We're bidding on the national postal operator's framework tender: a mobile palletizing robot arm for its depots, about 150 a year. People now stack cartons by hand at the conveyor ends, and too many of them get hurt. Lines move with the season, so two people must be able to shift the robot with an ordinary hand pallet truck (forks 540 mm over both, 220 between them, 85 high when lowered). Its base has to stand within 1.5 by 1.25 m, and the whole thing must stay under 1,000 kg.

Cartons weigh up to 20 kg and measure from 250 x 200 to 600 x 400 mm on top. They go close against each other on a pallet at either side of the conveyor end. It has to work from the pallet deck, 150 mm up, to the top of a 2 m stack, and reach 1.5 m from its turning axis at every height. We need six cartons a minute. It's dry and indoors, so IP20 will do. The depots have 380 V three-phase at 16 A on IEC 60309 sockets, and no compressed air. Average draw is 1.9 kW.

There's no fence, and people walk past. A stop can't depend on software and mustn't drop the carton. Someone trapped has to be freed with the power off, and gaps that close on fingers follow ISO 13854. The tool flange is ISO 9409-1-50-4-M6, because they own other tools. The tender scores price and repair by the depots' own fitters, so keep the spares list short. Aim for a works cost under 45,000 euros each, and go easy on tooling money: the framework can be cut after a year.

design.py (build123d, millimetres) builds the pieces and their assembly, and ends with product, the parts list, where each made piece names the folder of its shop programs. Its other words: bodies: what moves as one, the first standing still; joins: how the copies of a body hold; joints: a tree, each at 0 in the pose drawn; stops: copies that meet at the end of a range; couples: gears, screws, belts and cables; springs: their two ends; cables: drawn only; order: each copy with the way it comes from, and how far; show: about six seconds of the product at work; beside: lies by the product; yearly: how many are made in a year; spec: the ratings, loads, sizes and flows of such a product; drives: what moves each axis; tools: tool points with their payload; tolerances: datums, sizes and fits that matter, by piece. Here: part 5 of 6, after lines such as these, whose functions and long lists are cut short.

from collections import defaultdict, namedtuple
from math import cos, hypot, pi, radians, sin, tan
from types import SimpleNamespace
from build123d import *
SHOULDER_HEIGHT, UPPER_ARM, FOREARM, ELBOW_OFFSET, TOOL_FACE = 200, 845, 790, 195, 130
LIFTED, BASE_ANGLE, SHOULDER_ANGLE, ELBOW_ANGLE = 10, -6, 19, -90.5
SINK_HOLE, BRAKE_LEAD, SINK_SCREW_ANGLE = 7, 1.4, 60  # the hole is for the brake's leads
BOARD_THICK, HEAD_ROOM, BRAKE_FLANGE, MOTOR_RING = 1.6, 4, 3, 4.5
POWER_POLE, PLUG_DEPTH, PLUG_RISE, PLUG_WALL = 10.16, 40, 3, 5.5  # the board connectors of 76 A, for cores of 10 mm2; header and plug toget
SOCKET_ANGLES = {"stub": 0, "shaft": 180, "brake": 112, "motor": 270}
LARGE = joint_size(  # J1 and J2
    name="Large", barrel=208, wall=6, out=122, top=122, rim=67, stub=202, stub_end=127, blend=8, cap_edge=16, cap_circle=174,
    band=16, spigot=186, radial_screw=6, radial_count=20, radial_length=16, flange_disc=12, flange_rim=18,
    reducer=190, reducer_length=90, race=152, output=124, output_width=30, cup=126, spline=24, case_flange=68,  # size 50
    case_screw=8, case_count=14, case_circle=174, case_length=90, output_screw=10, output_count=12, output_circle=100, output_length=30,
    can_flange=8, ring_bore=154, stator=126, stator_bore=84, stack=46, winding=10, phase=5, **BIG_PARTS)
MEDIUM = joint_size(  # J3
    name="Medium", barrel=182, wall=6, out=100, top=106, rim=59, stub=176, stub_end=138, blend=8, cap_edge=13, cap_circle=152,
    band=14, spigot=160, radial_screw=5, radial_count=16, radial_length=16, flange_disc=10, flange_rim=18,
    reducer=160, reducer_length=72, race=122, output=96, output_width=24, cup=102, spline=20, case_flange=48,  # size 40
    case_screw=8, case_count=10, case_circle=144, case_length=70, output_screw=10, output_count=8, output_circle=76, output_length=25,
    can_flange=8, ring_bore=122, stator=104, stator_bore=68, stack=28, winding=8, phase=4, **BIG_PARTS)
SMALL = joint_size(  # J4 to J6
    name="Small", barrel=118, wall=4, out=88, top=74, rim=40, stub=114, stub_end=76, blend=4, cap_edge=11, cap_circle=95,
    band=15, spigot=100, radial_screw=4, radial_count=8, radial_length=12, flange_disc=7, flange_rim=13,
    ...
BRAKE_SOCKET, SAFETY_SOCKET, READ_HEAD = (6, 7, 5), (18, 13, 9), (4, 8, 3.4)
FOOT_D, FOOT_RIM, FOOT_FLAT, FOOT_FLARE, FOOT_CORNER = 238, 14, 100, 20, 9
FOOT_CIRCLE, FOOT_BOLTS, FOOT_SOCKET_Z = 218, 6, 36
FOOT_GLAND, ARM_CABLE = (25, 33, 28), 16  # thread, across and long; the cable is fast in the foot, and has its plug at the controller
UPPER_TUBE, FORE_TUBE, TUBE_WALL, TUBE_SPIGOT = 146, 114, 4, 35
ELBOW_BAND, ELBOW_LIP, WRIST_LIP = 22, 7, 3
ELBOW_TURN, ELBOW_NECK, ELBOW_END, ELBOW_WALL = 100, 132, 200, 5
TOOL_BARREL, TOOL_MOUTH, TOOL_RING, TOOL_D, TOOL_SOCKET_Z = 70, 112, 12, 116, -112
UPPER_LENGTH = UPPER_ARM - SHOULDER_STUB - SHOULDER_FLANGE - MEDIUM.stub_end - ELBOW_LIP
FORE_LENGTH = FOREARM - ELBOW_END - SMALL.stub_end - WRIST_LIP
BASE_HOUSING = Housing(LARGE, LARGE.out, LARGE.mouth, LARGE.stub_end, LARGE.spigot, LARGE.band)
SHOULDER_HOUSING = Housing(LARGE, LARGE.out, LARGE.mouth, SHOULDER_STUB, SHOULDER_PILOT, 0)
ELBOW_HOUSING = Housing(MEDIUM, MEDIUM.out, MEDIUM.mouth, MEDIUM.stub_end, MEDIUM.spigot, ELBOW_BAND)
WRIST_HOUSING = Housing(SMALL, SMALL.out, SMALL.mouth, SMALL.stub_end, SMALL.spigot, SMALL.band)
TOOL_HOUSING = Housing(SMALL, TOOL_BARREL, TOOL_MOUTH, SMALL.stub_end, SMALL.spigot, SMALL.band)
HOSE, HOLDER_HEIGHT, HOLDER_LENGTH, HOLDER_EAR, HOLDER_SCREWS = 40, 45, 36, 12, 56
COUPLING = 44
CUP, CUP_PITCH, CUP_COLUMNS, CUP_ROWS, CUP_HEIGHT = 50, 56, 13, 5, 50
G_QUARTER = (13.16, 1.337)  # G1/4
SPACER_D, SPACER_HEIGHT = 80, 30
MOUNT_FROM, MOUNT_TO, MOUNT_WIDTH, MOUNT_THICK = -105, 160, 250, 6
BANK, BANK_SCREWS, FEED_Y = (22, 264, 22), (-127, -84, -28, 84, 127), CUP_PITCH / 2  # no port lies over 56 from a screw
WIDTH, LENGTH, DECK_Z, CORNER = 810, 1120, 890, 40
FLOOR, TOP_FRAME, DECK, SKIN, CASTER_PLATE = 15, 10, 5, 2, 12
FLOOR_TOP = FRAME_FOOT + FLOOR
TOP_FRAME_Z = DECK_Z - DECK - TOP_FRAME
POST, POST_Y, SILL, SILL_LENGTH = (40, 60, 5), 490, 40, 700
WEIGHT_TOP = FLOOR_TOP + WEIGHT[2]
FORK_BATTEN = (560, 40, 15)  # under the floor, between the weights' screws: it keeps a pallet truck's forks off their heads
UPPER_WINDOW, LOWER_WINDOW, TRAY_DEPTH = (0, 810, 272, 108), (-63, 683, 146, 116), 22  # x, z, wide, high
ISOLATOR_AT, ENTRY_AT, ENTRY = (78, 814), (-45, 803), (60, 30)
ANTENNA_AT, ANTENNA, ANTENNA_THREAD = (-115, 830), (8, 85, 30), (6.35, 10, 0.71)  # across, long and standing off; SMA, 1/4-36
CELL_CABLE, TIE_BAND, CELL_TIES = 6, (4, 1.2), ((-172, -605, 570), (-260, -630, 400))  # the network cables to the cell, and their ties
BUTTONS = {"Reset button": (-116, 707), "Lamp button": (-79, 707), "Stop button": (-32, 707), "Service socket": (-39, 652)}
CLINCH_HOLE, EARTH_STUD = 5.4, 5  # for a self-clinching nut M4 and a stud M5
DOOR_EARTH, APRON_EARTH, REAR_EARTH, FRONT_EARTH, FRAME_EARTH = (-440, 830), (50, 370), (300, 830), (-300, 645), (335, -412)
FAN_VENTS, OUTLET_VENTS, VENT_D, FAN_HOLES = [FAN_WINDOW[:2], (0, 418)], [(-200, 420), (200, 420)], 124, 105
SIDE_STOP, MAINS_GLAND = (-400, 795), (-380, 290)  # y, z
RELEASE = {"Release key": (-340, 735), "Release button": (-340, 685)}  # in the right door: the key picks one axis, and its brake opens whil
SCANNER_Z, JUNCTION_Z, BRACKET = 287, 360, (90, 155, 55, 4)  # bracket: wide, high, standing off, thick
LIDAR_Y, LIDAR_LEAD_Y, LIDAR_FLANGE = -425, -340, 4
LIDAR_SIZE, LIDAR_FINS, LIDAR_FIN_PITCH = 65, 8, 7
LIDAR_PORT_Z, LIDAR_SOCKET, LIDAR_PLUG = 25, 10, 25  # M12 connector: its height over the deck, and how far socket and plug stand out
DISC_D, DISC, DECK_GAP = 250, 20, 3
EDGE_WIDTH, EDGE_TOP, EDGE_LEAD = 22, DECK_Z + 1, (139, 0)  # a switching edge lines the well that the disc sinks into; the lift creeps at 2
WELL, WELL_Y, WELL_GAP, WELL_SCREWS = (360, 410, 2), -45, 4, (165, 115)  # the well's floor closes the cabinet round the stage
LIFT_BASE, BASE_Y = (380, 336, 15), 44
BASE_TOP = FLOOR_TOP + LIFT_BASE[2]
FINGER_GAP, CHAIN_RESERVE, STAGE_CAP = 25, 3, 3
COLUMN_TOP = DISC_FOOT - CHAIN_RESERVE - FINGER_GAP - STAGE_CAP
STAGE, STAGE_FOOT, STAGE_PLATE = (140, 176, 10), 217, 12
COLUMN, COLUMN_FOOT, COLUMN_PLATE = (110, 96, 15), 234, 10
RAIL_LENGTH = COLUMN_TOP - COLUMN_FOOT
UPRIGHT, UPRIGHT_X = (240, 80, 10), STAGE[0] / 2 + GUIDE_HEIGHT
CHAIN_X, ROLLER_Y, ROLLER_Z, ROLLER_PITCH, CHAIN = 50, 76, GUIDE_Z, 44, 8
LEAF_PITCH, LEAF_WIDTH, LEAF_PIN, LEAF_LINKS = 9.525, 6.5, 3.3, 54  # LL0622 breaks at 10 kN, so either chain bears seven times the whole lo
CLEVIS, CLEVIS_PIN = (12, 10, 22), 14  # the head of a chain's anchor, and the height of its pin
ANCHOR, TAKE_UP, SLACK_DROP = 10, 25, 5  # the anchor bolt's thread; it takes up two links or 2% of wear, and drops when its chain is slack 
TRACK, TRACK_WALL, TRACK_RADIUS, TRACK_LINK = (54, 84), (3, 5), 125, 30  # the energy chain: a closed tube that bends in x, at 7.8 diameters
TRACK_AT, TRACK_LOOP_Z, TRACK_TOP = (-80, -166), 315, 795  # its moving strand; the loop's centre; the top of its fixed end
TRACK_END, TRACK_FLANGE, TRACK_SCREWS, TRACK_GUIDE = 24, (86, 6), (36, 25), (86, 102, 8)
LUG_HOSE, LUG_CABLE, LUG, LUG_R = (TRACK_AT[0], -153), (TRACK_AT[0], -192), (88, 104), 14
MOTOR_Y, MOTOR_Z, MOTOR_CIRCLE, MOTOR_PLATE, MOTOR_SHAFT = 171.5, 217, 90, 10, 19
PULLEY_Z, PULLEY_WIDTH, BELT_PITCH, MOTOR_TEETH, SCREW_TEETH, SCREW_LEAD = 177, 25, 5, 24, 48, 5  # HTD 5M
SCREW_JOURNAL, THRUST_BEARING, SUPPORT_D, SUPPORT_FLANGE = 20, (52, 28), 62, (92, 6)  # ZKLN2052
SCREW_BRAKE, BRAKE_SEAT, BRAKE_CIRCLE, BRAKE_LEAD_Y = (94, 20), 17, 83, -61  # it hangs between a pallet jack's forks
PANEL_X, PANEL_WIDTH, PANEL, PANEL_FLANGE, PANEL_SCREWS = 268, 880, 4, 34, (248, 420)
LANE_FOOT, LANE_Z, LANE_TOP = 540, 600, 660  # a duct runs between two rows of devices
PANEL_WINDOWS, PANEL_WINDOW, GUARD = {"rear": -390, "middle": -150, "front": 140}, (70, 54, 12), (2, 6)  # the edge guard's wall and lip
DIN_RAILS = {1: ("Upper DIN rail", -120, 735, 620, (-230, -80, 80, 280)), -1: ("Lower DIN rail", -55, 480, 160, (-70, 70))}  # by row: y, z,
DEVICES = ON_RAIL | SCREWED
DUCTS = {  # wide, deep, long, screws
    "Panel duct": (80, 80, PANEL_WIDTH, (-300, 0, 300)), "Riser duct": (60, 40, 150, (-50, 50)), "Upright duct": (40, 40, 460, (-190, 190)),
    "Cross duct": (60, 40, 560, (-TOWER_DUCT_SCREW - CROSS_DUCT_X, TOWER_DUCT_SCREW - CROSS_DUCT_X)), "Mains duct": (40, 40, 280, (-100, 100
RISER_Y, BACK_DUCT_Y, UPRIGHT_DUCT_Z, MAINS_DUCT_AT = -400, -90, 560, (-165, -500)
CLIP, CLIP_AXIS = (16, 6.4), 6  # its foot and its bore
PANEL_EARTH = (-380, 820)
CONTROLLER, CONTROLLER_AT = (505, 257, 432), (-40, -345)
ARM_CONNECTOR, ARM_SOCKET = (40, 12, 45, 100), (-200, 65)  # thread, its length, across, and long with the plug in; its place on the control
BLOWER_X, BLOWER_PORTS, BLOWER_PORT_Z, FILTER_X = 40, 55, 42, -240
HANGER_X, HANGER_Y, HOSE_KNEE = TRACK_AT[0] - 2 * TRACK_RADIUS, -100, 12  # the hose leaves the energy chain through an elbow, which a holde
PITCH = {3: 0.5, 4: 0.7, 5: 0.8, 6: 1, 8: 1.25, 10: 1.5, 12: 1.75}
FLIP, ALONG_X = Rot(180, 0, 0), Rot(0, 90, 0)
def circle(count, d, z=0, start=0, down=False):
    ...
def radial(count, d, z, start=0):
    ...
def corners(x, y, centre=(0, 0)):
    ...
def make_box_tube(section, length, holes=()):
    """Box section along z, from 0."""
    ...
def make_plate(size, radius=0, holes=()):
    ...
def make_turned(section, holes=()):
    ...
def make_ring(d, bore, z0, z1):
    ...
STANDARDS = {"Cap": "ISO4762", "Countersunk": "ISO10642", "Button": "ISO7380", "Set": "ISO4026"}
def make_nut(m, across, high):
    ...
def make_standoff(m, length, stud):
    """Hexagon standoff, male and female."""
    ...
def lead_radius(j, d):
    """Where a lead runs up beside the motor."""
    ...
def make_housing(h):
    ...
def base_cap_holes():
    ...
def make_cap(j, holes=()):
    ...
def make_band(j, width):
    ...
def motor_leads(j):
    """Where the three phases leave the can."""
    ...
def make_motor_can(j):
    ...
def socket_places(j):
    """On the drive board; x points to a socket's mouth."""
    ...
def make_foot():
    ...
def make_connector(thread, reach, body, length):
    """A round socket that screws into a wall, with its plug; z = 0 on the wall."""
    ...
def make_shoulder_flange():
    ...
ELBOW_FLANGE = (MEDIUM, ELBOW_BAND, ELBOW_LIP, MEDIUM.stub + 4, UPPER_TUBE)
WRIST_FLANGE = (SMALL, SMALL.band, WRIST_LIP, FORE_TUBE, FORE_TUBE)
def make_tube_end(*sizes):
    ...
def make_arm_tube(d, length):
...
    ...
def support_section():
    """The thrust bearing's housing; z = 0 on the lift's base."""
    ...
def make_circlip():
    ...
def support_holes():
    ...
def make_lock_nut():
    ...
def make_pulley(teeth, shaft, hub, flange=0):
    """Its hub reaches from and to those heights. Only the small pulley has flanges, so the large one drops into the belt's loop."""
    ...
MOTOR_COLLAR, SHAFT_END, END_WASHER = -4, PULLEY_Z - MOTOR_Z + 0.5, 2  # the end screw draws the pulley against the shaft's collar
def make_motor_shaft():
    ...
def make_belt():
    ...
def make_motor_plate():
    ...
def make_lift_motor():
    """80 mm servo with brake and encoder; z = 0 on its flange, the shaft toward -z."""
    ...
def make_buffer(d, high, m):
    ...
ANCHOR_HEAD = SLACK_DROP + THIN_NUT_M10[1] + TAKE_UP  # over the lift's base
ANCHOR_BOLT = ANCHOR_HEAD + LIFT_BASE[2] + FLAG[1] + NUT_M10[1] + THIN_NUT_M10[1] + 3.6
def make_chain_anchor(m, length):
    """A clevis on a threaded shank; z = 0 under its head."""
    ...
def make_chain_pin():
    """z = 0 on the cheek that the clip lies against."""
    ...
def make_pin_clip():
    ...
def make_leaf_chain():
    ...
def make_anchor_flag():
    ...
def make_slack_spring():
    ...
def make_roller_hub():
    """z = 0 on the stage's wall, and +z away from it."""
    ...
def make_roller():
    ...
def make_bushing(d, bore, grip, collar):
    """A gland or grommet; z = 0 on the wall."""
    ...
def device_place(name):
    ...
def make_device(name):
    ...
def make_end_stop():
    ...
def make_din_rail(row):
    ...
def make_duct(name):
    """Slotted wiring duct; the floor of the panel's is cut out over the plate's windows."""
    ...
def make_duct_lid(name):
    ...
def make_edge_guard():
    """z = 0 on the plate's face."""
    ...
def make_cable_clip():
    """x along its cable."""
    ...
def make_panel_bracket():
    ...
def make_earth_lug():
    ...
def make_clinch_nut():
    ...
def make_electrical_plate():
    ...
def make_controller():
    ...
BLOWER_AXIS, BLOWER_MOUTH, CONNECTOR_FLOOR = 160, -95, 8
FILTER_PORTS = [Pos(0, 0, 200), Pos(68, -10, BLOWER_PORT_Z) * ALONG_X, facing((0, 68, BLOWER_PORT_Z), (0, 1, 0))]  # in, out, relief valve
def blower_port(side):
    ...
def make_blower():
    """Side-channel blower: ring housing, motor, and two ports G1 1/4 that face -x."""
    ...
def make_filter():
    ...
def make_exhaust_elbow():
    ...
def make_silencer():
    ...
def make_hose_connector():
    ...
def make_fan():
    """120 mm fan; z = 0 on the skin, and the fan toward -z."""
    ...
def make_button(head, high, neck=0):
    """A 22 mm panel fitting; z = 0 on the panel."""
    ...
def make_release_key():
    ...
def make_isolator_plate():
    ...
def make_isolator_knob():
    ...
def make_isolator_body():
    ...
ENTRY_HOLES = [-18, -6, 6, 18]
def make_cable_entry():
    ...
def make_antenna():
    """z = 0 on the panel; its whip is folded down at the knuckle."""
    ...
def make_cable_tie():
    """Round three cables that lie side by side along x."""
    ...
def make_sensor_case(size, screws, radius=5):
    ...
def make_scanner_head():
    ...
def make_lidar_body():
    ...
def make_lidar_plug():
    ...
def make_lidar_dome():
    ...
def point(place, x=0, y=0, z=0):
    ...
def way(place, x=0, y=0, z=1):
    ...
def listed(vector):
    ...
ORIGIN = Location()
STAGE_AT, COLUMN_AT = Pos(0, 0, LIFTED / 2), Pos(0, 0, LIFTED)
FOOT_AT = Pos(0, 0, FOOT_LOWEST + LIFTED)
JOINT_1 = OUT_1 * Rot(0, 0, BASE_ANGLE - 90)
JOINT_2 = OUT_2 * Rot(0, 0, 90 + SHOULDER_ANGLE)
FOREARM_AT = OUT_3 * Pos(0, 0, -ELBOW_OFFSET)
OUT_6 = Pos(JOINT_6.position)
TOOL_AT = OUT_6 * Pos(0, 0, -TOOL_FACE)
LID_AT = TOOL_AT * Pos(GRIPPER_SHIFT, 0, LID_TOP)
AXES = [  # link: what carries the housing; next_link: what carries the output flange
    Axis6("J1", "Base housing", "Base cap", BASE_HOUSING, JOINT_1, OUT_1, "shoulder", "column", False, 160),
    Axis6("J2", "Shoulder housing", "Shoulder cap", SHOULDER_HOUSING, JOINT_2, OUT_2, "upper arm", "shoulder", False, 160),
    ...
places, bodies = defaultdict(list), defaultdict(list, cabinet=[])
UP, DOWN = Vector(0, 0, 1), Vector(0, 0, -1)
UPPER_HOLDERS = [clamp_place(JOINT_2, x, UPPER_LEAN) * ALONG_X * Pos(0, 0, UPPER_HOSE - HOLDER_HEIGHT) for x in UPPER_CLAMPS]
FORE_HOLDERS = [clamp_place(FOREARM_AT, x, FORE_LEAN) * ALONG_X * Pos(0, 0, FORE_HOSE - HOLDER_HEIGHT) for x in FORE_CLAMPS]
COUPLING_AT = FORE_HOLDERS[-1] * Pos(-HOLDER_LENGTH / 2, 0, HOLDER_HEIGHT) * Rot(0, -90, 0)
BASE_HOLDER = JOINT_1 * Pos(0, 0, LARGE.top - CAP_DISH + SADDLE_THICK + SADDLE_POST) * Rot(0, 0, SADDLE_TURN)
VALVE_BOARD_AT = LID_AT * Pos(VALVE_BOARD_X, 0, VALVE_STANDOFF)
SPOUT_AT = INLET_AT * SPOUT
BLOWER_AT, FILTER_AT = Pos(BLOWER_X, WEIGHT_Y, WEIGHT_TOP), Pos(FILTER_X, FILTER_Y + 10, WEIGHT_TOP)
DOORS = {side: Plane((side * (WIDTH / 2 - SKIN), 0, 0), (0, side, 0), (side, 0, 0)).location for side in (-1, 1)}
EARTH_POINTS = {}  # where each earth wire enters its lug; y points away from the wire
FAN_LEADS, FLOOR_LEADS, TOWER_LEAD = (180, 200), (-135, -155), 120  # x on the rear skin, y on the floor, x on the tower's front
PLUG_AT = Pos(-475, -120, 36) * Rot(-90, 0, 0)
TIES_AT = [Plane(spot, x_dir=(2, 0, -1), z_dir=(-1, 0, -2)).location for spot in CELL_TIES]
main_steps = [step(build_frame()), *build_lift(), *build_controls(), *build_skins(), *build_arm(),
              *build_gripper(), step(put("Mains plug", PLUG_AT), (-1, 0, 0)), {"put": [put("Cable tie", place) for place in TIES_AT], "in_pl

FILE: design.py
# ---------------------------------------------------------------- Cables and hoses
# Cables of 4 and more across are sheathed and hold all their cores, but for the phases, the 48 V cores in the arm and the earth wires
# Rails: 380 V 3~ 16 A from the mains plug, through the isolator, terminal block and breaker. Two contactors in series feed the arm supply and the lift drive.
#   48 V from the arm supply (62 A at most) through a breaker of 63 A to the arm controller, and on through its connector (70 A) and the arm's cable from drive
#   board to drive board: to J3 in cores of 10 mm2 and sockets of 76 A; behind a fuse of 20 A on the J3 board in 2.5 mm2 and sockets of 20 A; behind a fuse of 3 A
#   on the J6 board through the tool's connector (4 A) to the valve board, which makes its own 24 V 2 A.
#   The motors take 50, 30 and 10 A in their phases at rated torque, and 73, 52 and 14 A at peak; the rail gives only their power, 3 kW at most.
#   24 V 10 A from the control supply to the safety controller, switch, computer, arm controller, lift drive, brake release unit, lidar and fans.
# Safe torque off and brake cut-off in the arm: 48 V through the stop breaker (2 A) and the fourth pole of each contactor gives STO1 and STO2. The arm controller
#   only passes them on to its connector, and the yellow lead takes them from board to board. STO1 is the only feed of each board's gate drivers and brake coil;
#   STO2 enables the gate drivers and holds a second switch in the coil's return. Either one alone stops all six bridges and closes all six brakes, whatever the
#   firmware does and however the motors charge the 48 V. The contactors' mirror contacts go back to the safety controller, and each board reads STO2 back.
# Brake release without drive power or mains: the release unit's own battery gives 24 V, in short pulses while the release button is held, to the one axis that
#   the key picks: through a core of its own in the yellow lead to that board's brake, or to both brakes of the lift. It is locked out while a contactor is closed.
#   The yellow lead has six such cores at the foot, and each length of it shifts them by one pole, so all boards are alike.
# J1 to J6: the motor and the brake plug into their joint's drive board, which chops STO1 to 24 V for the brake's coil.
#   Both encoder read heads are soldered under the board; RS-485 chains the boards.
# Braking resistor: the arm controller's chopper, which sinks 2.5 kW at 55 V; J2 gives back 2.2 kW at peak torque and full speed.
# Lift motor with its brake and encoder, screw brake with its speed sensor, both end switches and the lift resistor: lift drive.
#   It closes both brakes at rest, at a stop, and when screw and motor disagree; the screw brake holds five times the load without the belt.
# Blower: blower starter, which the stop leaves running; the vision computer works its coil and reads its overload relay. The relief valve keeps air flowing.
# Three stop buttons, the reset button, two scanners, the safety edge and both slack switches: safety controller, whose outputs hold the contactors' coils and
#   the lift drive's safe torque off. Lidar: network switch.
# Vacuum sensor and antenna: vision computer. Valve banks: valve board, chained from bank to bank.
# Earth: a wire from the terminal block to a stud of its own on the plate, each skin, each apron and each door, and to a screw in the frame.
cables = []
BLACK, RED, GREY, ORANGE, BLUE = "black rubber", "red plastic", "grey plastic", "orange plastic", "blue plastic"
VIOLET, GREEN, EARTH, YELLOW = "#6a4c9c plastic", "#2e8b57 plastic", "#9acd32 plastic", "yellow plastic"


def on(body, place, *points):
    return [(body, point(place, *p)) for p in points]

def fixed(*points):
    return [("cabinet", Vector(p)) for p in points]


def run(d, finish, path, bend=None):
    """A cable along straight lines, with each corner rounded."""
    bend, ways = bend or 3.05 * d, [(b - a).normalized() for (_, a), (_, b) in zip(path, path[1:])]
    through = [(*path[0], ways[0])]
    for (body, corner), before, after in zip(path[1:], ways, ways[1:]):
        reach = bend * tan(radians(before.get_angle(after)) / 2)
        for spot, heading in ((corner - before * reach, before), (corner + after * reach, after)):
            if (spot - through[-1][1]).length > 1.5:
                through.append((body, spot, heading))
    if (path[-1][1] - through[-1][1]).length < 1.5:
        through.pop()
    through.append((*path[-1], ways[-1]))
    cables.append({"d": d, "finish": finish, "through": [[body, listed(spot), listed(heading)] for body, spot, heading in through]})


def sweep_through(d, finish, path):
    """A hose or cable that hangs in curves; a point may give its own heading."""
    through = []
    for k, (body, spot, *heading) in enumerate(path):
        heading = heading[0] if heading else (path[k + 1][1] - spot).normalized() + (spot - path[k - 1][1]).normalized()
        through.append([body, listed(spot), listed(Vector(heading).normalized())])
    cables.append({"d": d, "finish": finish, "through": through})


def socket_mouth(j, name):
    """Where the leads leave a plug, heading along x. The angled plugs reach over the board's edge, and their leads leave downward."""
    at = Pos(0, 0, j.board_z) * socket_places(j)[name]
    if name == "safety":
        return at * Pos(SAFETY_SOCKET[0] / 2, 0, SAFETY_SOCKET[2] - 3)
    deep, _, high = BRAKE_SOCKET if name == "brake" else j.socket
    if j is SMALL or name == "brake":
        return at * Pos(deep / 2, 0, high / 2)
    end = PLUG_DEPTH - deep / 2
    return at * Pos(end, 0, (high + PLUG_RISE) / 2) if name == "shaft" else at * Pos(end - PLUG_WALL, 0, PLUG_RISE) * ALONG_X


def stub_lead(axis, pole):
    """From the board's socket, down beside the motor, into the stub."""
    j = axis.h.size
    x, side, z = point(socket_mouth(j, "stub"), y=pole * j.pole)
    gap = j.inside / 2 - j.lead / 2 - 1 if j is SMALL else x
    return on(axis.link, axis.place, (x, side, z), *[(gap, side, z)] * (j is SMALL), (gap, side, max(0, j.ring_top + 16)))


def down_the_tube(axis, mouth, side, off_centre=0):
    """From a mouth that faces the axis, down the output tube."""
    j, (x, y, z) = axis.h.size, mouth.position
    reach, place = hypot(x, y) - off_centre, axis.place * mouth
    return on(axis.link, place, (0, side, 0), (reach, side, 0)) + on(axis.next_link, place, (reach, side, -z - j.out - j.flange_disc))


def shaft_lead(axis, pole):
    j = axis.h.size
    return down_the_tube(axis, socket_mouth(j, "shaft"), pole * j.pole)


def safety_in_shaft(axis):
    j = axis.h.size
    return down_the_tube(axis, socket_mouth(j, "safety") * Pos(-SAFETY_SOCKET[0], 0, 0) * Rot(0, 0, 180), 0, j.safety_drop)


def safety_in_stub(axis):
    """From the outer plug, down beside the motor and round it, into the stub."""
    j, mouth = axis.h.size, socket_mouth(axis.h.size, "safety")
    r, top, turned = max(j.can, j.board) / 2 + 2.5 * j.safety_lead + 1, mouth.position.Z, axis.place * Rot(0, 0, j.safety_angle)
    if j is SMALL:
        round_motor = on(axis.link, turned, (r, 0, top - 30)) + on(axis.link, axis.place, (r - 2.5, 0, -j.safety_drop))
    else:
        round_motor = on(axis.link, turned, (r, 0, top - 40)) + on(axis.link, axis.place, (r, 2 * j.pole, j.ring_top + 16))
    return on(axis.link, axis.place * mouth, (0, 0, 0)) + on(axis.link, turned, (r, 0, top)) + round_motor


def wire_arm():
    j1, j2, j3, j4, j5, j6 = AXES
    for axis in AXES:
        j = axis.h.size
        start, mouth = motor_leads(j)[1] * Pos(0, 0, -j.can_wall - 3), socket_mouth(j, "motor")
        out, reach, top, low = axis.place * Rot(0, 0, SOCKET_ANGLES["motor"]), -mouth.position.Y, mouth.position.Z, start.position.Z
        for k, finish in enumerate((BLACK, ORANGE, GREY), -1):
            side, pole, r = k * j.phase_pitch, k * (j.phase_pitch if j is SMALL else j.pole), lead_radius(j, j.phase)
            way_up = {"Large": [(j.can / 2 + 4 * j.phase, side, low), (reach, pole, top - 12)], "Medium": [(reach, side, low)],
                      "Small": [(r, side, low), (r, side, top)]}[j.name]
            run(j.phase, finish, on(axis.link, axis.place * start, (0, side, 0)) + on(axis.link, out, *way_up, (reach, pole, top)), 3.05 * j.phase)
        start, mouth = radial(1, j.brake, j.rear_top + BRAKE_FLANGE + 4, SOCKET_ANGLES["brake"])[0], socket_mouth(j, "brake")
        out, r = axis.place * Rot(0, 0, SOCKET_ANGLES["brake"]), max(j.can, j.board) / 2 + 4 * BRAKE_LEAD
        for side, finish in ((-1.25, RED), (1.25, BLUE)):
            run(BRAKE_LEAD, finish, on(axis.link, axis.place * start, (0, side, 0)) + on(axis.link, out, (r, side, start.position.Z), (r, side, mouth.position.Z))
                + on(axis.link, axis.place * mouth, (0, side, 0)), 3.05 * BRAKE_LEAD)
    gland = [(0, -LARGE.spigot / 2 + 20, FOOT_SOCKET_Z), (0, -LARGE.spigot / 2, FOOT_SOCKET_Z)]
    for pole, finish, big, small in ((-1, RED, LARGE.lead, SMALL.lead), (0, BLACK, LARGE.lead, SMALL.lead), (1, VIOLET, 4, 3)):  # 48 V, 0 V, data pair
        a, b = pole * (LARGE.lead + 0.3), pole * SMALL.pole
        run(big, finish, shaft_lead(j1, pole) + on("column", FOOT_AT, (pole * LARGE.pole, 0, FOOT_SOCKET_Z)) + on("column", FOOT_AT * Pos(a, 0, 0), *gland), 3.05 * big)
        over_wall = on("shoulder", JOINT_1, (LARGE.barrel / 2 + 2, pole * LARGE.pole, LARGE.ring_top + 10))
        run(big, finish, stub_lead(j1, pole) + over_wall * (pole < 0) + shaft_lead(j2, pole)[::-1], 3.05 * big)
        run(big, finish, stub_lead(j2, pole) + on("upper arm", JOINT_2, (UPPER_ARM / 2, 0, 10 * pole)) + stub_lead(j3, pole)[::-1], 3.05 * big)
        run(small, finish, shaft_lead(j3, pole) + on("forearm", FOREARM_AT, (0, b, 10), (ELBOW_TURN, b, 0)) + stub_lead(j4, pole)[::-1], 3.05 * small)
        run(small, finish, shaft_lead(j4, pole) + stub_lead(j5, pole)[::-1], 3.05 * small)
        run(small, finish, shaft_lead(j5, pole) + stub_lead(j6, pole)[::-1], 3.05 * small)
    x, y, _ = safety_in_shaft(j1)[-1][1]
    for j, path in ((LARGE, safety_in_shaft(j1) + on("column", FOOT_AT * Pos(0, 0, 5), (x, y, FOOT_SOCKET_Z), *gland)),
                    (LARGE, safety_in_stub(j1) + safety_in_shaft(j2)[::-1]), (LARGE, safety_in_stub(j2) + safety_in_stub(j3)[::-1]),
                    (SMALL, safety_in_shaft(j3) + on("forearm", FOREARM_AT, (-6, 0, 6), (ELBOW_TURN, 0, -4)) + safety_in_stub(j4)[::-1]),
                    (SMALL, safety_in_shaft(j4) + safety_in_stub(j5)[::-1]), (SMALL, safety_in_shaft(j5) + safety_in_stub(j6)[::-1])):
        run(j.safety_lead, YELLOW, path, 3.05 * j.safety_lead)
    plug = OUT_6 * tool_socket()[0]
    run(4, BLACK, shaft_lead(j6, 0) + on("gripper", plug, (0, 0, -TOOL_D / 2), (0, 0, -8)))
    level = -SPACER_HEIGHT - MOUNT_THICK - 4.5
    tool, valves = (VALVE_BOARD_AT * place * Pos(SMALL.socket[0] / 2, 0, SMALL.socket[2] / 2) for place in VALVE_SOCKETS.values())
    run(3.5, BLACK, on("gripper", plug, (0, 0, 22), (0, 0, 36))
        + on("gripper", TOOL_AT, (*MOUNT_LEAD, TOOL_FACE + TOOL_SOCKET_Z), (*MOUNT_LEAD, level - 5), (180, MOUNT_LEAD[1], level - 5))
        + on("gripper", tool, (40, 0, 0), (0, 0, 0)), 10.6)
    _, y, z = point(LID_AT.inverse() * valves)
    run(4, GREY, on("gripper", valves, (0, 0, 0)) + on("gripper", LID_AT, (CUP_X[9], y, z), (CUP_X[9], y, BANK[2])), 12.2)
    for x in CUP_X[:-1]:
        run(4, GREY, on("gripper", LID_AT, (x + BANK[0] / 2 - 2, CUP_Y[3] + 10, 16), (x + CUP_PITCH - BANK[0] / 2 + 2, CUP_Y[3] + 10, 16)))


def held(body, holder, sign=-1):
    return body, point(holder, z=HOLDER_HEIGHT), way(holder, sign, 0, 0)


def in_the_track(d, finish, at, before, after):
    """Down the energy chain's moving strand, round its loop, which rises with the middle stage, and up its fixed strand."""
    (x, y), middle = at, TRACK_AT[0] - TRACK_RADIUS
    r, z = x - middle, TRACK_LOOP_Z + LIFTED / 2
    loop = [("stage", Vector(middle + r * cos(a), y, z - r * sin(a)), (-sin(a), 0, -cos(a))) for a in (k * pi / 4 for k in range(5))]
    strand = ("column", point(COLUMN_AT, x, y, TRACK_LOOP_Z), DOWN)
    sweep_through(d, finish, [*[(*spot, DOWN) for spot in before], strand, *loop, *[(*spot, UP) for spot in after]])


def lay_hose():
    x, y = LUG_HOSE
    lug = ("column", point(FOOT_AT, x, y, 4), UP)
    sweep_through(HOSE, BLACK, [
        lug, ("column", point(FOOT_AT, -100, -124, 84), (-0.4, 0.61, 0.66)), ("column", point(FOOT_AT, -152, -15, 130), (-0.1, 1, 0.2)),
        ("shoulder", point(FOOT_AT, 55, 170, 200), (1, -0.25, 0.35)), *on("shoulder", FOOT_AT, (160, 115, 290), (135, 45, 395)),
        held("shoulder", BASE_HOLDER), *on("shoulder", FOOT_AT, (-135, -75, 375)),
        *on("upper arm", JOINT_2, (20, 165, -70)), *[held("upper arm", h) for h in UPPER_HOLDERS],
        *on("upper arm", JOINT_2, (800, 215, -75), (915, 245, -115)), *on("forearm", FOREARM_AT, (-100, 120, -10)), *[held("forearm", h) for h in FORE_HOLDERS],
        ("forearm", point(COUPLING_AT, z=COUPLING), way(COUPLING_AT))])
    run(HOSE, BLACK, on("forearm", COUPLING_AT, (0, 0, COUPLING), (0, 0, COUPLING + 75))  # the last length, of 900, stands out in a bow beside the wrist
        + on("hand", OUT_6, (165, 400, -20), (335, 340, -130)) + on("gripper", OUT_6, (225, 50, -60))
        + on("gripper", SPOUT_AT, (0, 0, INLET_REACH + 45), (0, 0, INLET_REACH)))
    top = TOP_FRAME_Z - HOLDER_HEIGHT
    in_the_track(HOSE, BLACK, LUG_HOSE, on("column", FOOT_AT, (x, y, 4)), fixed((HANGER_X, y, top - HOSE_KNEE)))
    run(HOSE, BLACK, fixed((HANGER_X, HANGER_Y + HOLDER_LENGTH / 2 + 8, top), (HANGER_X, 100, top), (FILTER_X, FILTER_Y + 10, top),
                           point(FILTER_AT * FILTER_PORTS[0], z=CONNECTOR_FLOOR)), 3.05 * HOSE)
    run(HOSE, BLACK, [("cabinet", point(port, z=CONNECTOR_FLOOR)) for port in (FILTER_AT * FILTER_PORTS[1], BLOWER_AT * blower_port(-1))])
    for x, y in corners(TRACK[0] / 2 - TRACK_WALL[0], TRACK[1] / 2 - TRACK_WALL[0], TRACK_AT):
        in_the_track(2 * TRACK_WALL[0], "black plastic", (x, y), [], fixed((HANGER_X + TRACK_AT[0] - x, y, TRACK_TOP - TRACK_END)))


def lay_chains():
    """Two leaf chains double the stroke."""
    inner, outer, r = ROLLER_Y - ROLLER_PITCH / 2, ROLLER_Y + ROLLER_PITCH / 2, ROLLER_PITCH / 2
    for k, turned in enumerate(both_sides([ORIGIN]), 1):
        run(LEAF_WIDTH, "blackened steel", on("column", turned * COLUMN_AT, (CHAIN_X, inner, COLUMN_FOOT + CLEVIS_PIN + LEAF_PIN / 2))
            + on("stage", turned * STAGE_AT, (CHAIN_X, inner, ROLLER_Z + r), (CHAIN_X, outer, ROLLER_Z + r))
            + on(f"chain anchor {k}", turned, (CHAIN_X, outer, BASE_TOP + ANCHOR_HEAD + CLEVIS_PIN + LEAF_LINKS * LEAF_PITCH + CHAIN / 2)), r)


def terminal(name, y, level, z):
    """From a device's terminal, that far off the plate, through a slot of the panel's duct to the height z."""
    _, _, high, _, row = DEVICES[name]
    return fixed((PANEL_X + level, y, device_place(name).position.Z - row * high / 2), (PANEL_X + level, y, z))


def along_duct(start, y):
    """Along the panel's duct as far as y."""
    x, at, z = start[-1][1]
    return start + fixed((x, y, z)) * (abs(y - at) > 1)


def behind(start, y, x):
    """On through one of the plate's windows, as far as x."""
    return along_duct(start, y) + fixed((x, y, start[-1][1].Z))


def overhead(start, y, x, z, slot, out=-455):
    """Through the rear window, up the riser, along the duct under the top frame, and out of one of its slots."""
    return behind(start, y, x) + fixed((x, y, z), (slot, y, z), (slot, out, z))


def down_the_back(start, x, y, z):
    """Through the middle window, into the duct on the plate's back, and along it to the height z."""
    return behind(start, PANEL_WINDOWS["middle"] + 15, x) + fixed((x, y, start[-1][1].Z), (x, y, z))


def wire_panel():
    for d, finish, a, b, z in (
            (8, GREY, ("Terminal block", -380, 36), ("Circuit breaker", -320, 36), 610), (8, GREY, ("Circuit breaker", -320, 55), ("Contactor", -260, 55), 610),
            (8, GREY, ("Contactor", -240, 66), ("Second contactor", -180, 66), 610), (8, GREY, ("Second contactor", -160, 42), ("Arm supply", -240, 42), 590),
            (6, GREY, ("Second contactor", -160, 70), ("Lift drive", 80, 70), 590), (6, GREY, ("Circuit breaker", -300, 60), ("Control supply", 120, 60), 582),
            (6, GREY, ("Circuit breaker", -280, 52), ("Blower starter", 80, 52), 584), (6, GREY, ("Lift drive", 120, 14), ("Lift resistor", 260, 14), 584),
            (3, BLUE, ("Safety controller", -100, 72), ("Contactor", -220, 72), 626), (3, BLUE, ("Safety controller", -100, 58), ("Second contactor", -200, 58), 626),
            (3, RED, ("Arm supply", -200, 14), ("Stop breaker", -140, 14), 574), (3, RED, ("Stop breaker", -140, 46), ("Contactor", -220, 46), 626),
            (3, RED, ("Stop breaker", -140, 34), ("Second contactor", -200, 34), 626),
            (4, BLUE, ("Control supply", 120, 72), ("Safety controller", -40, 72), 624), (4, BLUE, ("Control supply", 120, 46), ("Network switch", 40, 46), 624),
            (4, BLUE, ("Control supply", 160, 60), ("Vision computer", 220, 60), 590), (4, BLUE, ("Control supply", 160, 72), ("Lift drive", 120, 72), 600),
            (4, BLUE, ("Control supply", 140, 66), ("Brake release unit", -20, 66), 576), (4, YELLOW, ("Brake release unit", -20, 44), ("Lift drive", 80, 44), 576),
            (3, BLUE, ("Brake release unit", -60, 66), ("Second contactor", -200, 72), 574),
            (5, VIOLET, ("Network switch", 40, 58), ("Vision computer", 200, 58), 620), (5, VIOLET, ("Network switch", 40, 34), ("Lift drive", 80, 34), 590),
            (4, BLUE, ("Safety controller", -40, 60), ("Lift drive", 100, 64), 612), (4, BLUE, ("Vision computer", 180, 66), ("Blower starter", 100, 66), 616)):
        run(d, finish, terminal(*a, z) + terminal(*b, z)[::-1])
    x, y, foot = PANEL_X + 40, DEVICES["Arm breaker"][0], LANE_FOOT - DEVICES["Arm supply"][2]
    run(10, RED, fixed((x, -190, foot), (x, -190, foot - 45), (x, y, foot - 45), (x, y, DIN_RAILS[-1][2] - DEVICES["Arm breaker"][2] / 2)))
    face = CONTROLLER_AT[1] + CONTROLLER[1] / 2
    for d, finish, start, y, x in (
            (10, RED, ("Arm breaker", -100, 45, 600), -168, 195), (10, GREY, ("Braking resistor", 340, 22, 594), -155, 175),
            (5, VIOLET, ("Network switch", 0, 14, 606), -145, 160), (4, BLUE, ("Safety controller", -100, 14, 614), -146, 195),
            (4, BLUE, ("Control supply", 140, 12, 584), -143, 150), (6, YELLOW, ("Brake release unit", -40, 32, 584), -166, 175),
            (3, YELLOW, ("Contactor", -220, 20, 620), -176, 180), (3, YELLOW, ("Second contactor", -200, 12, 612), -176, 165)):
        run(d, finish, behind(terminal(*start), y, x) + fixed((x, face, start[-1])))


def wire_mains():
    (y, z), lane, top = MAINS_GLAND, POST[0] / 2 - POST_X + DUCTS["Upright duct"][1] / 2, TOP_FRAME_Z - 20
    (x, high), plug, side = ISOLATOR_AT, PLUG_AT.position, MAINS_DUCT_AT[1]
    run(12, BLACK, fixed(plug, (plug.X, y, plug.Z), (plug.X, y, z), (lane, y, z), (lane, -POST_Y - 2, z), (lane, -POST_Y - 2, top), (-10, side, top),
                         (x - 46, side, high + 20), (x - 31, side, high + 20)))
    run(8, GREY, overhead(terminal("Terminal block", -400, 36, 600), -400, 236, 846, 160) + fixed((160, side, high - 15), (x + 31, side, high - 15)))
    block_top, door = DIN_RAILS[1][2] + DEVICES["Terminal block"][2] / 2, WIDTH / 2 - SKIN - 4
    lug, (apron, low) = DOOR_EARTH[1] - 48, (APRON_EARTH[0], APRON_EARTH[1] + 45)

    def from_top(level, y):
        return fixed((PANEL_X + level, y, block_top), (PANEL_X + level, y, block_top + 14))

    for name, path in (
            ("plate", from_top(10, PANEL_EARTH[0]) + fixed((PANEL_X + 4, PANEL_EARTH[0], block_top + 28))),
            ("frame", from_top(25, -362) + fixed((FRAME_EARTH[0], -350, TOP_FRAME_Z - 4))),
            ("Right door", from_top(22, -398) + fixed((door, DOOR_EARTH[0], lug))),
            ("rear", from_top(35, -411) + fixed((REAR_EARTH[0], SKIN + 4 - LENGTH / 2, block_top + 14))),
            ("Left door", overhead(terminal("Terminal block", -380, 16, 590), -380, 232, 845, -320) + fixed((-340, -445, lug), (-door, DOOR_EARTH[0], lug))),
            ("Right apron", along_duct(terminal("Terminal block", -360, 38, 578), 40) + fixed((PANEL_X + 38, 40, low), (door, apron, low))),
            ("Left apron", behind(terminal("Terminal block", -360, 26, 580), 130, -372) + fixed((-372, apron, low), (-door, apron, low))),
            ("front", along_duct(terminal("Terminal block", -360, 32, 604), LENGTH / 2 - SKIN - 4))):
        run(4, EARTH, path + on("cabinet", EARTH_POINTS[name], (0, 0, 0)))


def wire_lift():
    """The arm's cable, the lift, the blower and their sensors."""
    x, y = LUG_CABLE
    sweep_through(ARM_CABLE, BLACK, [("column", point(FOOT_AT, 0, -LARGE.spigot / 2, FOOT_SOCKET_Z), (0, -1, 0)),
                                     ("column", point(FOOT_AT, 0, -FOOT_FLAT - FOOT_GLAND[2], FOOT_SOCKET_Z), (0, -1, 0)),
                                     ("column", point(FOOT_AT, 30, -216, 47), (0.04, -0.95, 0.31)), ("column", point(FOOT_AT, -66, -246, 66), (-0.6, 0.77, -0.22)),
                                     ("column", point(FOOT_AT, x, y, 2), DOWN)])
    in_the_track(ARM_CABLE, BLACK, LUG_CABLE, on("column", FOOT_AT, (x, y, 2)), fixed((HANGER_X, y, TRACK_TOP)))
    plug, arch = Vector(*CONTROLLER_AT, WEIGHT_TOP + CONTROLLER[2] + ARM_CONNECTOR[3]) + Vector(ARM_SOCKET), TRACK_TOP + 52
    run(ARM_CABLE, BLACK, fixed((HANGER_X, y, TRACK_TOP), (HANGER_X, y, arch), (plug.X, plug.Y, arch), plug))

    for d, finish, start, y, slot, x in ((8, ORANGE, ("Lift drive", 80, 56, 600), 150, 0, 6), (6, VIOLET, ("Lift drive", 100, 50, 590), 140, -20, -6)):
        run(d, finish, behind(terminal(*start), y, slot) + fixed((slot, y, 520), (x, 222 - x, 440), (x, 222 - x, MOTOR_Z + 140)))
    box, gauge = point(BLOWER_AT, -15, -40, BLOWER_AXIS + 80), point(FILTER_AT, 38, 0, 245)
    run(8, GREY, behind(terminal("Blower starter", 80, 40, 611), 149, 20) + fixed((20, 149, box.Z), box))
    run(4, GREY, behind(terminal("Vision computer", 180, 24, 585), 151, -200) + fixed((-200, 151, gauge.Z + 40), gauge + Vector(0, 0, 40), gauge))

    switch, low = UPRIGHT_X + UPRIGHT[2] + 30, UPRIGHT_DUCT_Z - DUCTS["Upright duct"][2] / 2 - 20
    run(4, GREY, down_the_back(terminal("Lift drive", 100, 24, 620), 252, BACK_DUCT_Y + 4, 660) + fixed((252, SWITCH_Y, 660), (switch, SWITCH_Y, SWITCH_Z[1])))
    run(4, GREY, down_the_back(terminal("Lift drive", 100, 36, 580), 232, BACK_DUCT_Y + 10, low)
        + fixed((215, SWITCH_Y, low - 40), (215, SWITCH_Y, SWITCH_Z[0]), (switch, SWITCH_Y, SWITCH_Z[0])))
    run(4, GREY, down_the_back(terminal("Safety controller", -80, 14, 620), 238, BACK_DUCT_Y, 825) + fixed((*EDGE_LEAD, 825), (*EDGE_LEAD, COLUMN_TOP + WELL[2])))
    (near, far), floor, over, y = FLOOR_LEADS, FLOOR_TOP + CLIP_AXIS, PULLEY_Z + 16, BRAKE_LEAD_Y
    run(4, GREY, down_the_back(terminal("Lift drive", 80, 22, 580), 246, BACK_DUCT_Y, low)
        + fixed((210, near, low - 40), (210, near, floor), (20, near, floor), (0, near, over), (0, y, over), (0, y, BRAKE_TOP - 8), (0, -SCREW_BRAKE[0] / 2, BRAKE_TOP - 8)))
    front, rear = (point(place, z=20) for place in slack_switches(BASE_TOP))
    over, y = front.Z + 13, UPRIGHT[0] / 2 + CLIP_AXIS
    run(4, GREY, down_the_back(terminal("Safety controller", -80, 26, 600), 252, BACK_DUCT_Y - 4, low)
        + fixed((210, far, low - 40), (210, far, floor), (rear.X, far, floor), (rear.X, far, over), (rear.X, rear.Y, over), rear))
    run(4, GREY, behind(terminal("Safety controller", -40, 14, 595), y + 10, TOWER_LEAD)
        + fixed((TOWER_LEAD, y + 10, 545), (TOWER_LEAD, y, 520), (TOWER_LEAD, y, over), (front.X, y, over), (front.X, front.Y, over), front))

def wire_fittings():
    """Panel, antenna, stop buttons, brake release, scanners, fans and lidar."""
    back, skin, inner = -LENGTH / 2 + TRAY_DEPTH + 36, SKIN + CLIP_AXIS - LENGTH / 2, WIDTH / 2 - 36  # where the fittings end
    for (x, z), start, y, slot in zip(BUTTONS.values(), (("Safety controller", -100, 26, 612), ("Safety controller", -100, 36, 618), ("Safety controller", -100, 46, 618),
                                                         ("Vision computer", 180, 44, 582)), (-414, -409, -404, -399), (-120, -80, -20, 0)):
        run(4, GREY, overhead(terminal(*start), y, 255, 866, slot) + fixed((x, back + 16, z), (x, back, z)))
    for (x, z), lead, level, y in zip(FAN_VENTS, FAN_LEADS, (24, 34), (-414, -408)):
        run(4, BLUE, overhead(terminal("Control supply", 160, level, 588), y, 232, 845, lead) + fixed((lead, skin, 790), (lead, skin, z), (x + 60, skin + 7, z)))
    (x, z), jack = ANTENNA_AT, TRAY_DEPTH + ANTENNA_THREAD[1] - LENGTH / 2
    run(3, BLACK, overhead(terminal("Vision computer", 180, 56, 598), -418, 244, 852, -140) + fixed((x, -455, z), (x, jack, z)))
    y, z = SIDE_STOP
    run(4, GREY, along_duct(terminal("Safety controller", -80, 72, 620), y) + fixed((PANEL_X + 72, y, z), (inner, y, z)))
    run(4, GREY, overhead(terminal("Safety controller", -80, 50, 606), -394, 255, 866, -280) + fixed((-280, -455, z + 15), (-320, y, z), (-inner, y, z)))
    for (y, z), level, lane in zip(RELEASE.values(), (60, 72), (598, 604)):
        run(4, YELLOW, along_duct(terminal("Brake release unit", -40, level, lane), y) + fixed((PANEL_X + level, y, z), (inner, y, z)))
    outer = WIDTH / 2 + BRACKET[2]
    run(6, BLACK, along_duct(terminal("Safety controller", -60, 64, 600), 20) + fixed((PANEL_X + 64, 20, JUNCTION_Z), (380, 0, JUNCTION_Z), (outer, 0, JUNCTION_Z)))
    run(6, BLACK, behind(terminal("Safety controller", -60, 30, 614), 135, -362) + fixed((-362, 0, JUNCTION_Z), (-outer, 0, JUNCTION_Z)))
    for side in DOORS:
        run(5, BLACK, fixed((side * (outer + 15), 0, JUNCTION_Z - 29), (side * (outer + 15), 0, SCANNER_Z + 40)))
    run(5, BLACK, overhead(terminal("Network switch", 0, 26, 608), -389, 250, 852, 0, LIDAR_LEAD_Y)
        + fixed((0, LIDAR_LEAD_Y, DECK_Z + LIDAR_PORT_Z), (0, LIDAR_Y + LIDAR_SIZE / 2 + LIDAR_SOCKET + LIDAR_PLUG, DECK_Z + LIDAR_PORT_Z)))
    run(4, BLUE, overhead(terminal("Control supply", 140, 40, 596), -387, 243, 845, 0, LIDAR_LEAD_Y)  # it joins the lidar's lead under the deck
        + fixed((0, LIDAR_LEAD_Y, TOP_FRAME_Z)))

    # to the cell, over the beam and down to the floor
    for k, hole in enumerate(ENTRY_HOLES):
        x, z, d, finish = ENTRY_AT[0] + hole, ENTRY_AT[1], CELL_CABLE + 2 * (k == 3), GREEN if k < 3 else BLACK
        start = terminal("Network switch", 20, 30 + 12 * k, 590 + 7 * k)
        run(d, finish, overhead(start, -401 + 7 * k, 244, 859 - 7 * (k % 2), -60 + 20 * (k // 2)) + fixed((x, -485, z), (x, -545, z)))
        spread = CELL_CABLE * (k - 1) + 45 * (k == 3)
        sweep_through(d, finish, [("cabinet", Vector(x, -545, z), (0, -1, 0)), *fixed((x - 25, -590, z - 35)),
                                  *[("cabinet", point(tie, spread), way(tie)) for tie in TIES_AT], *fixed((-345 + spread, -672, 215), (-455 + 6 * k, -690, 90)),
                                  ("cabinet", Vector(-560 + 4 * k, -620 - 8 * k, d / 2), (-0.5, 1, 0))])


wire_arm()
lay_hose()
lay_chains()
wire_panel()
wire_mains()
wire_lift()
wire_fittings()


# ---------------------------------------------------------------- The product
STEEL, SHEET, GALVANISED, SHAFT_STEEL = "mild steel S235", "steel DC01", "galvanised steel DX51D", "alloy steel 42CrMo4"
ALUMINIUM, EXTRUDED, CAST, PLASTIC = "aluminium 6061-T6", "aluminium 6063-T6", "aluminium A356", "PC-ABS"  # the castings are aged to T6 before any cut
FORMED, BENT_ALUMINIUM, STAINLESS = "ABS", "aluminium 5052-H32", "stainless steel 304"
EPDM, FOAM, ACETAL, SPRING_STEEL = "rubber EPDM", "foam", "acetal (POM)", "spring steel"  # the foam is closed-cell EPDM
CABINET_BLACK, DECK_GREY, ARM_WHITE = "#222326 paint", "#36383c paint", "#eceef2 paint"
CAP_BLACK, COVER_GREY, ANODISED = "#1f2023 plastic", "#26272b plastic", "aluminium"
CASTER, GUIDE, ROLLER = "levelling caster, wheel 96, 500 kg", f"linear guide HGR20 x {RAIL_LENGTH} with two carriages HGH20CA", "leaf chain roller 44 on a ball bearing"
BALL_SCREW, SUPPORT, SERVO = "ball screw 25 x 5 with flange nut and machined, keyed end", "axial angular contact bearing ZKLN2052", "servo motor 400 V 750 W, 2.4 N m, with brake and absolute encoder"
LIFT_BRAKE = "flat spring-applied safety brake 12 N m with speed sensor, 24 V 20 W"
HOLDER = "two-part clamp for corrugated conduit 40"
ENERGY_CHAIN = f"closed energy chain {TRACK[0]} x {TRACK[1]}, bend radius {TRACK_RADIUS}, 1400 long, with two clamping end brackets"
ISOLATOR, SCANNER, LIDAR = "main switch 3P 400 V 25 A with padlockable handle", "safety laser scanner, 24 V 6 W", "dome lidar 360 degrees, 24 V 7 W, with its M12 lead"
REDUCERS = {name: f"hollow strain wave reducer size {size}, {ratio}:1, with crossed roller bearing of {race} for a tilting moment of {tilt} N m"
            for name, size, ratio, race, tilt in (("Large", 50, 160, LARGE.race, 1450), ("Medium", 40, 160, MEDIUM.race, 800), ("Small", 25, 100, SMALL.output, 156))}


def made(folder, material, finish):
    return {"folder": folder, "material": material, "finish": finish}


def bought(name, finish=None, grams=None, **more):
    return {"bought": name, **({"finish": finish} if finish else {}), **({"grams": grams} if grams else {}), **more}


def stud(d, length, pitch=None):
    return {"male": True, "d": d, "pitch": pitch or PITCH[d], "from": [0, 0, 0], "to": [0, 0, -length]}


def tapped_in(holes, d, length, pitch=None):
    return [{"male": False, "d": d, "pitch": pitch or PITCH[d], "from": listed(hole.position), "to": listed(point(hole, z=-length))} for hole in holes]


def standoff_threads(m, length, below):
    return [stud(m, below), *tapped_in([Pos(0, 0, length)], m, 3 * m)]


def output_threads(j):
    return tapped_in(circle(j.output_count, j.output_circle, -j.out, down=True), j.output_screw, j.output_width - 3)


def screw_entry(name):
    kind, _, size = name.split()
    return bought(f"{STANDARDS[kind]} {size}", "blackened steel")


def copies(name, piece):
    return [place * piece for place in places[name]]


if __name__ == "__main__":
    assembly = Compound(children=[
        *copies("Rear beam", make_box_tube(BEAM_TUBE, BEAM_LENGTH)),  # Rear beam
        *copies("Front member", make_box_tube(MEMBER_TUBE, CROSS_LENGTH)),  # Front member
        *copies("Side member", make_box_tube(MEMBER_TUBE, MEMBER_LENGTH)),  # Side member
        *copies("Post", make_box_tube(POST, POST_LENGTH, post_holes())),  # Post
        *copies("Sill", make_box_tube(SILL_TUBE, SILL_LENGTH, sill_holes())),  # Sill
        *copies("Docking bar", make_box_tube(DOCK_TUBE, CROSS_LENGTH, dock_holes())),  # Docking bar
        *copies("Beam cap", make_end_cap(BEAM_TUBE)),  # Beam cap
        *copies("Member cap", make_end_cap(MEMBER_TUBE)),  # Member cap
        *copies("Docking cap", make_end_cap(DOCK_TUBE)),  # Docking cap
        *copies("Door ledge", make_door_ledge()),  # Door ledge
        *copies("Docking backing", make_dock_backing()),  # Docking backing
        *copies("Caster plate", make_caster_plate()),  # Caster plate
        *copies("Fork batten", make_plate(FORK_BATTEN)),  # Fork batten
        *copies("Floor plate", make_floor()),  # Floor plate
        *copies("Top frame", make_top_frame()),  # Top frame
        *copies("Rear counterweight", make_counterweight(-1)),  # Rear counterweight
        *copies("Front counterweight", make_counterweight(1)),  # Front counterweight
        *copies("Deck frame", make_deck_frame()),  # Deck frame
        *copies("Rear deck plate", make_deck_plate(-1)),  # Rear deck plate
        *copies("Front deck plate", make_deck_plate(1)),  # Front deck plate
        *copies("Adapter disc", make_disc()),  # Adapter disc
        *copies("Lift base", make_lift_base()),  # Lift base
        *copies("Upright", make_upright()),  # Upright
        *copies("Tie bar", make_tie()),  # Tie bar
        *copies("Rear skin", make_end_skin(True)),  # Rear skin
        *copies("Front skin", make_end_skin(False)),  # Front skin
        *copies("Upper tray", make_upper_tray()),  # Upper tray
        *copies("Lower tray", make_lower_tray()),  # Lower tray
        *copies("Fan panel", make_fan_panel()),  # Fan panel
        *copies("Left door", make_door(-1)),  # Left door
        *copies("Right door", make_door(1)),  # Right door
        *copies("Left apron", make_apron(-1)),  # Left apron
        *copies("Right apron", make_apron(1)),  # Right apron
        *copies("Door grip", make_grip()),  # Door grip
        *copies("Scanner bracket", make_scanner_bracket()),  # Scanner bracket
        *copies("Electrical plate", make_electrical_plate()),  # Electrical plate
        *copies("Panel bracket", make_panel_bracket()),  # Panel bracket
        *copies("Edge guard", make_edge_guard()),  # Edge guard
        *copies("Upper DIN rail", make_din_rail(1)),  # Upper DIN rail
        *copies("Lower DIN rail", make_din_rail(-1)),  # Lower DIN rail
        *copies("End stop", make_end_stop()),  # End stop
        *copies("Panel duct", make_duct("Panel duct")),  # Panel duct
        *copies("Panel duct lid", make_duct_lid("Panel duct")),  # Panel duct lid
        *copies("Riser duct", make_duct("Riser duct")),  # Riser duct
        *copies("Riser duct lid", make_duct_lid("Riser duct")),  # Riser duct lid
        *copies("Upright duct", make_duct("Upright duct")),  # Upright duct
        *copies("Upright duct lid", make_duct_lid("Upright duct")),  # Upright duct lid
        *copies("Cross duct", make_duct("Cross duct")),  # Cross duct
        *copies("Cross duct lid", make_duct_lid("Cross duct")),  # Cross duct lid
        *copies("Mains duct", make_duct("Mains duct")),  # Mains duct
        *copies("Mains duct lid", make_duct_lid("Mains duct")),  # Mains duct lid
        *copies("Cable clip", make_cable_clip()),  # Cable clip
        *copies("Caster top", make_caster_top()),  # Caster top
        *copies("Caster fork", make_caster_fork()),  # Caster fork
        *copies("Levelling pad", make_caster_pad()),  # Levelling pad
        *copies("Caster wheel", make_caster_wheel()),  # Caster wheel
        *copies("Middle stage", make_stage()),  # Middle stage
        *copies("Inner column", make_column()),  # Inner column
        *copies("Carriage plate", make_carriage_plate()),  # Carriage plate
        *copies("Guide shim", make_guide_shim()),  # Guide shim
        *copies("Chain shroud", make_shroud()),  # Chain shroud
        *copies("Stage cap", make_stage_cap()),  # Stage cap
        *copies("Well floor", make_well_floor()),  # Well floor
        *copies("Safety edge", make_safety_edge()),  # Safety edge
        *copies("Energy chain guide", make_track_guide()),  # Energy chain guide
        *copies("Energy chain", make_track()),  # Energy chain
        *copies("Energy chain end", make_track_end()),  # Energy chain end
        *copies("Energy chain post", make_standoff(5, TOP_FRAME_Z - TRACK_TOP, 8)),  # Energy chain post
        *copies("Hose elbow", make_hose_elbow()),  # Hose elbow
        *copies("Stage plate", make_stage_plate()),  # Stage plate
        *copies("Column plate", make_column_plate()),  # Column plate
        *copies("Motor plate", make_motor_plate()),  # Motor plate
        *copies("Motor post", make_turned(post_section(14, 6.6, MOTOR_POST))),  # Motor post
        *copies("Profile rail", make_rail()),  # Profile rail
        *copies("Rail carriage", make_carriage()),  # Rail carriage
        *copies("Ball screw", make_ball_screw()),  # Ball screw
        *copies("Ball nut", make_ball_nut()),  # Ball nut
        *copies("Screw support", make_turned(support_section(), support_holes())),  # Screw support
        *copies("Circlip", make_circlip()),  # Circlip
        *copies("Thrust bearing outer ring", make_ring(THRUST_BEARING[0], 34.1, 0, THRUST_BEARING[1])),  # Thrust bearing outer ring
        *copies("Thrust bearing inner ring", make_ring(34, SCREW_JOURNAL, 0, THRUST_BEARING[1])),  # Thrust bearing inner ring
        *copies("Lock nut M20", make_lock_nut()),  # Lock nut M20
        *copies("Brake ring", make_turned(brake_ring_section(), brake_ring_holes())),  # Brake ring
        *copies("Screw brake", make_screw_brake()),  # Screw brake
        *copies("Screw brake hub", make_screw_brake_hub()),  # Screw brake hub
        *copies("Screw pulley", make_pulley(SCREW_TEETH, SCREW_JOURNAL, (BEARING_TOP - PULLEY_Z, PULLEY_WIDTH))),  # Screw pulley
        *copies("Motor pulley", make_pulley(MOTOR_TEETH, MOTOR_SHAFT, (0, MOTOR_Z + MOTOR_COLLAR - PULLEY_Z), 3)),  # Motor pulley
        *copies("Pulley key", make_key()),  # Pulley key
        *copies("End washer", make_ring(26, 6.4, 0, END_WASHER)),  # End washer
        *copies("Lift belt", make_belt()),  # Lift belt
        *copies("Lift motor", make_lift_motor()),  # Lift motor
        *copies("Lift motor shaft", make_motor_shaft()),  # Lift motor shaft
        *copies("Stage buffer", make_buffer(25, STAGE_FOOT - STAGE_PLATE - BASE_TOP, 6)),  # Stage buffer
        *copies("Column buffer", make_buffer(16, COLUMN_FOOT - COLUMN_PLATE - CHAIN_RESERVE - STAGE_FOOT, 4)),  # Column buffer
        *copies("Chain anchor", make_chain_anchor(8, COLUMN_PLATE)),  # Chain anchor
        *copies("Anchor bolt", make_chain_anchor(ANCHOR, ANCHOR_BOLT)),  # Anchor bolt
        *copies("Anchor flag", make_anchor_flag()),  # Anchor flag
        *copies("Slack spring", make_slack_spring()),  # Slack spring
        *copies("Slack switch", make_connector(12, LIFT_BASE[2] - 1, 15, 20)),  # Slack switch
        *copies("Leaf chain", make_leaf_chain()),  # Leaf chain
        *copies("Chain pin", make_chain_pin()),  # Chain pin
        *copies("Chain pin clip", make_pin_clip()),  # Chain pin clip
        *copies("Roller hub", make_roller_hub()),  # Roller hub
        *copies("Chain roller", make_roller()),  # Chain roller
        *copies("End switch", make_connector(12, UPRIGHT[2] + 1, 15, 30)),  # End switch
        *copies("Terminal block", make_device("Terminal block")),  # Terminal block
        *copies("Circuit breaker", make_device("Circuit breaker")),  # Circuit breaker
        *copies("Contactor", make_device("Contactor")),  # Contactor
        *copies("Safety controller", make_device("Safety controller")),  # Safety controller
        *copies("Network switch", make_device("Network switch")),  # Network switch
        *copies("Lift drive", make_device("Lift drive")),  # Lift drive
        *copies("Blower starter", make_device("Blower starter")),  # Blower starter
        *copies("Control supply", make_device("Control supply")),  # Control supply
        *copies("Braking resistor", make_device("Braking resistor")),  # Braking resistor
        *copies("Lift resistor", make_device("Lift resistor")),  # Lift resistor
        *copies("Arm supply", make_device("Arm supply")),  # Arm supply
        *copies("Arm breaker", make_device("Arm breaker")),  # Arm breaker
        *copies("Stop breaker", make_device("Stop breaker")),  # Stop breaker
        *copies("Brake release unit", make_device("Brake release unit")),  # Brake release unit
        *copies("Vision computer", make_device("Vision computer")),  # Vision computer
        *copies("Arm controller", make_controller()),  # Arm controller
        *copies("Blower", make_blower()),  # Blower
        *copies("Silencer", make_silencer()),  # Silencer
        *copies("Exhaust elbow", make_exhaust_elbow()),  # Exhaust elbow
        *copies("Hose connector", make_hose_connector()),  # Hose connector
        *copies("Vacuum filter", make_filter()),  # Vacuum filter
        *copies("Vacuum sensor", make_connector(G_QUARTER[0], 10, 22, 45)),  # Vacuum sensor
        *copies("Relief valve", make_connector(41.9, 18, 52, 80)),  # Relief valve
        *copies("Fan", make_fan()),  # Fan
        *copies("Isolator", make_isolator_body()),  # Isolator
        *copies("Isolator plate", make_isolator_plate()),  # Isolator plate
        *copies("Isolator knob", make_isolator_knob()),  # Isolator knob
        *copies("Cable entry", make_cable_entry()),  # Cable entry
        *copies("Reset button", make_button(28, 8)),  # Reset button
        *copies("Lamp button", make_button(28, 12)),  # Lamp button
        *copies("Stop button", make_button(40, 28, 14)),  # Stop button
        *copies("Service socket", make_button(32, 16)),  # Service socket
        *copies("Release key", make_release_key()),  # Release key
        *copies("Release button", make_button(28, 8)),  # Release button
        *copies("Mains gland", make_bushing(20, 12.2, 12, 26)),  # Mains gland
        *copies("Gland nut", make_nut(20, 26, 6)),  # Gland nut
        *copies("Panel nut", make_ring(28, 22, 0, 5)),  # Panel nut
        *copies("Antenna", make_antenna()),  # Antenna
        *copies("Antenna nut", make_nut(ANTENNA_THREAD[0], 8, 2)),  # Antenna nut
        *copies("Cable tie", make_cable_tie()),  # Cable tie
        *copies("Mains plug", make_turned([(0, 0), (14, 0), (28, 40), (28, 85), (36, 85), (36, 95), (28, 95), (28, 135), (0, 135)])),  # Mains plug
        *copies("Scanner", make_sensor_case((80, 80, 35), SCANNER_SCREWS)),  # Scanner
        *copies("Scanner head", make_scanner_head()),  # Scanner head
        *copies("Junction box", make_sensor_case((66, 58, 30), JUNCTION_SCREWS, 3)),  # Junction box
        *copies("Lidar", make_lidar_body()),  # Lidar
        *copies("Lidar dome", make_lidar_dome()),  # Lidar dome
        *copies("Lidar plug", make_lidar_plug()),  # Lidar plug
        *copies("Earth washer", make_ring(10, 5.3, 0, 0.6)),  # Earth washer
        *copies("Earth stud", make_ring(EARTH_STUD, 0, 0, 12)),  # Earth stud
        *copies("Clinch nut", make_clinch_nut()),  # Clinch nut
        *copies("Earth lug", make_earth_lug()),  # Earth lug
        *copies("Door grommet", make_bushing(12.4, 6.4, SKIN, 18)),  # Door grommet
        *copies("Deck grommet", make_bushing(12.4, 5.4, DECK, 18)),  # Deck grommet
        *copies("Lead grommet", make_bushing(LEAD_HOLE + 0.4, 4, MOUNT_THICK, 20)),  # Lead grommet
        *copies("Hose grommet", make_bushing(HOSE_HOLE + 0.4, HOSE + 1, DISC, 52)),  # Hose grommet
        *copies("Cable grommet", make_bushing(CABLE_HOLE + 0.4, ARM_CABLE + 0.4, DISC, 25)),  # Cable grommet
        *copies("Foot", make_foot()),  # Foot
        *copies("Base housing", make_housing(BASE_HOUSING)),  # Base housing
        *copies("Shoulder housing", make_housing(SHOULDER_HOUSING)),  # Shoulder housing
        *copies("Elbow housing", make_housing(ELBOW_HOUSING)),  # Elbow housing
        *copies("Wrist housing", make_housing(WRIST_HOUSING)),  # Wrist housing
        *copies("Tool housing", make_housing(TOOL_HOUSING)),  # Tool housing
        *copies("Elbow", make_elbow()),  # Elbow
        *copies("Base cap", make_cap(LARGE, base_cap_holes())),  # Base cap
        *copies("Shoulder cap", make_cap(LARGE)),  # Shoulder cap
        *copies("Elbow cap", make_cap(MEDIUM)),  # Elbow cap
        *copies("Wrist cap", make_cap(SMALL)),  # Wrist cap
        *copies("Upper arm tube", make_arm_tube(UPPER_TUBE, UPPER_LENGTH)),  # Upper arm tube
        *copies("Forearm tube", make_arm_tube(FORE_TUBE, FORE_LENGTH)),  # Forearm tube
        *copies("Shoulder flange", make_shoulder_flange()),  # Shoulder flange
        *copies("Elbow flange", make_tube_end(*ELBOW_FLANGE)),  # Elbow flange
        *copies("Wrist flange", make_tube_end(*WRIST_FLANGE)),  # Wrist flange
        *copies("Wrist ring", make_turned(wrist_ring_section())),  # Wrist ring
        *copies("Tool flange", make_tool_flange()),  # Tool flange
        *copies("Wide seam band", make_band(MEDIUM, ELBOW_BAND)),  # Wide seam band
        *copies("Large seam band", make_band(LARGE, LARGE.band)),  # Large seam band
        *copies("Large motor can", make_motor_can(LARGE)),  # Large motor can
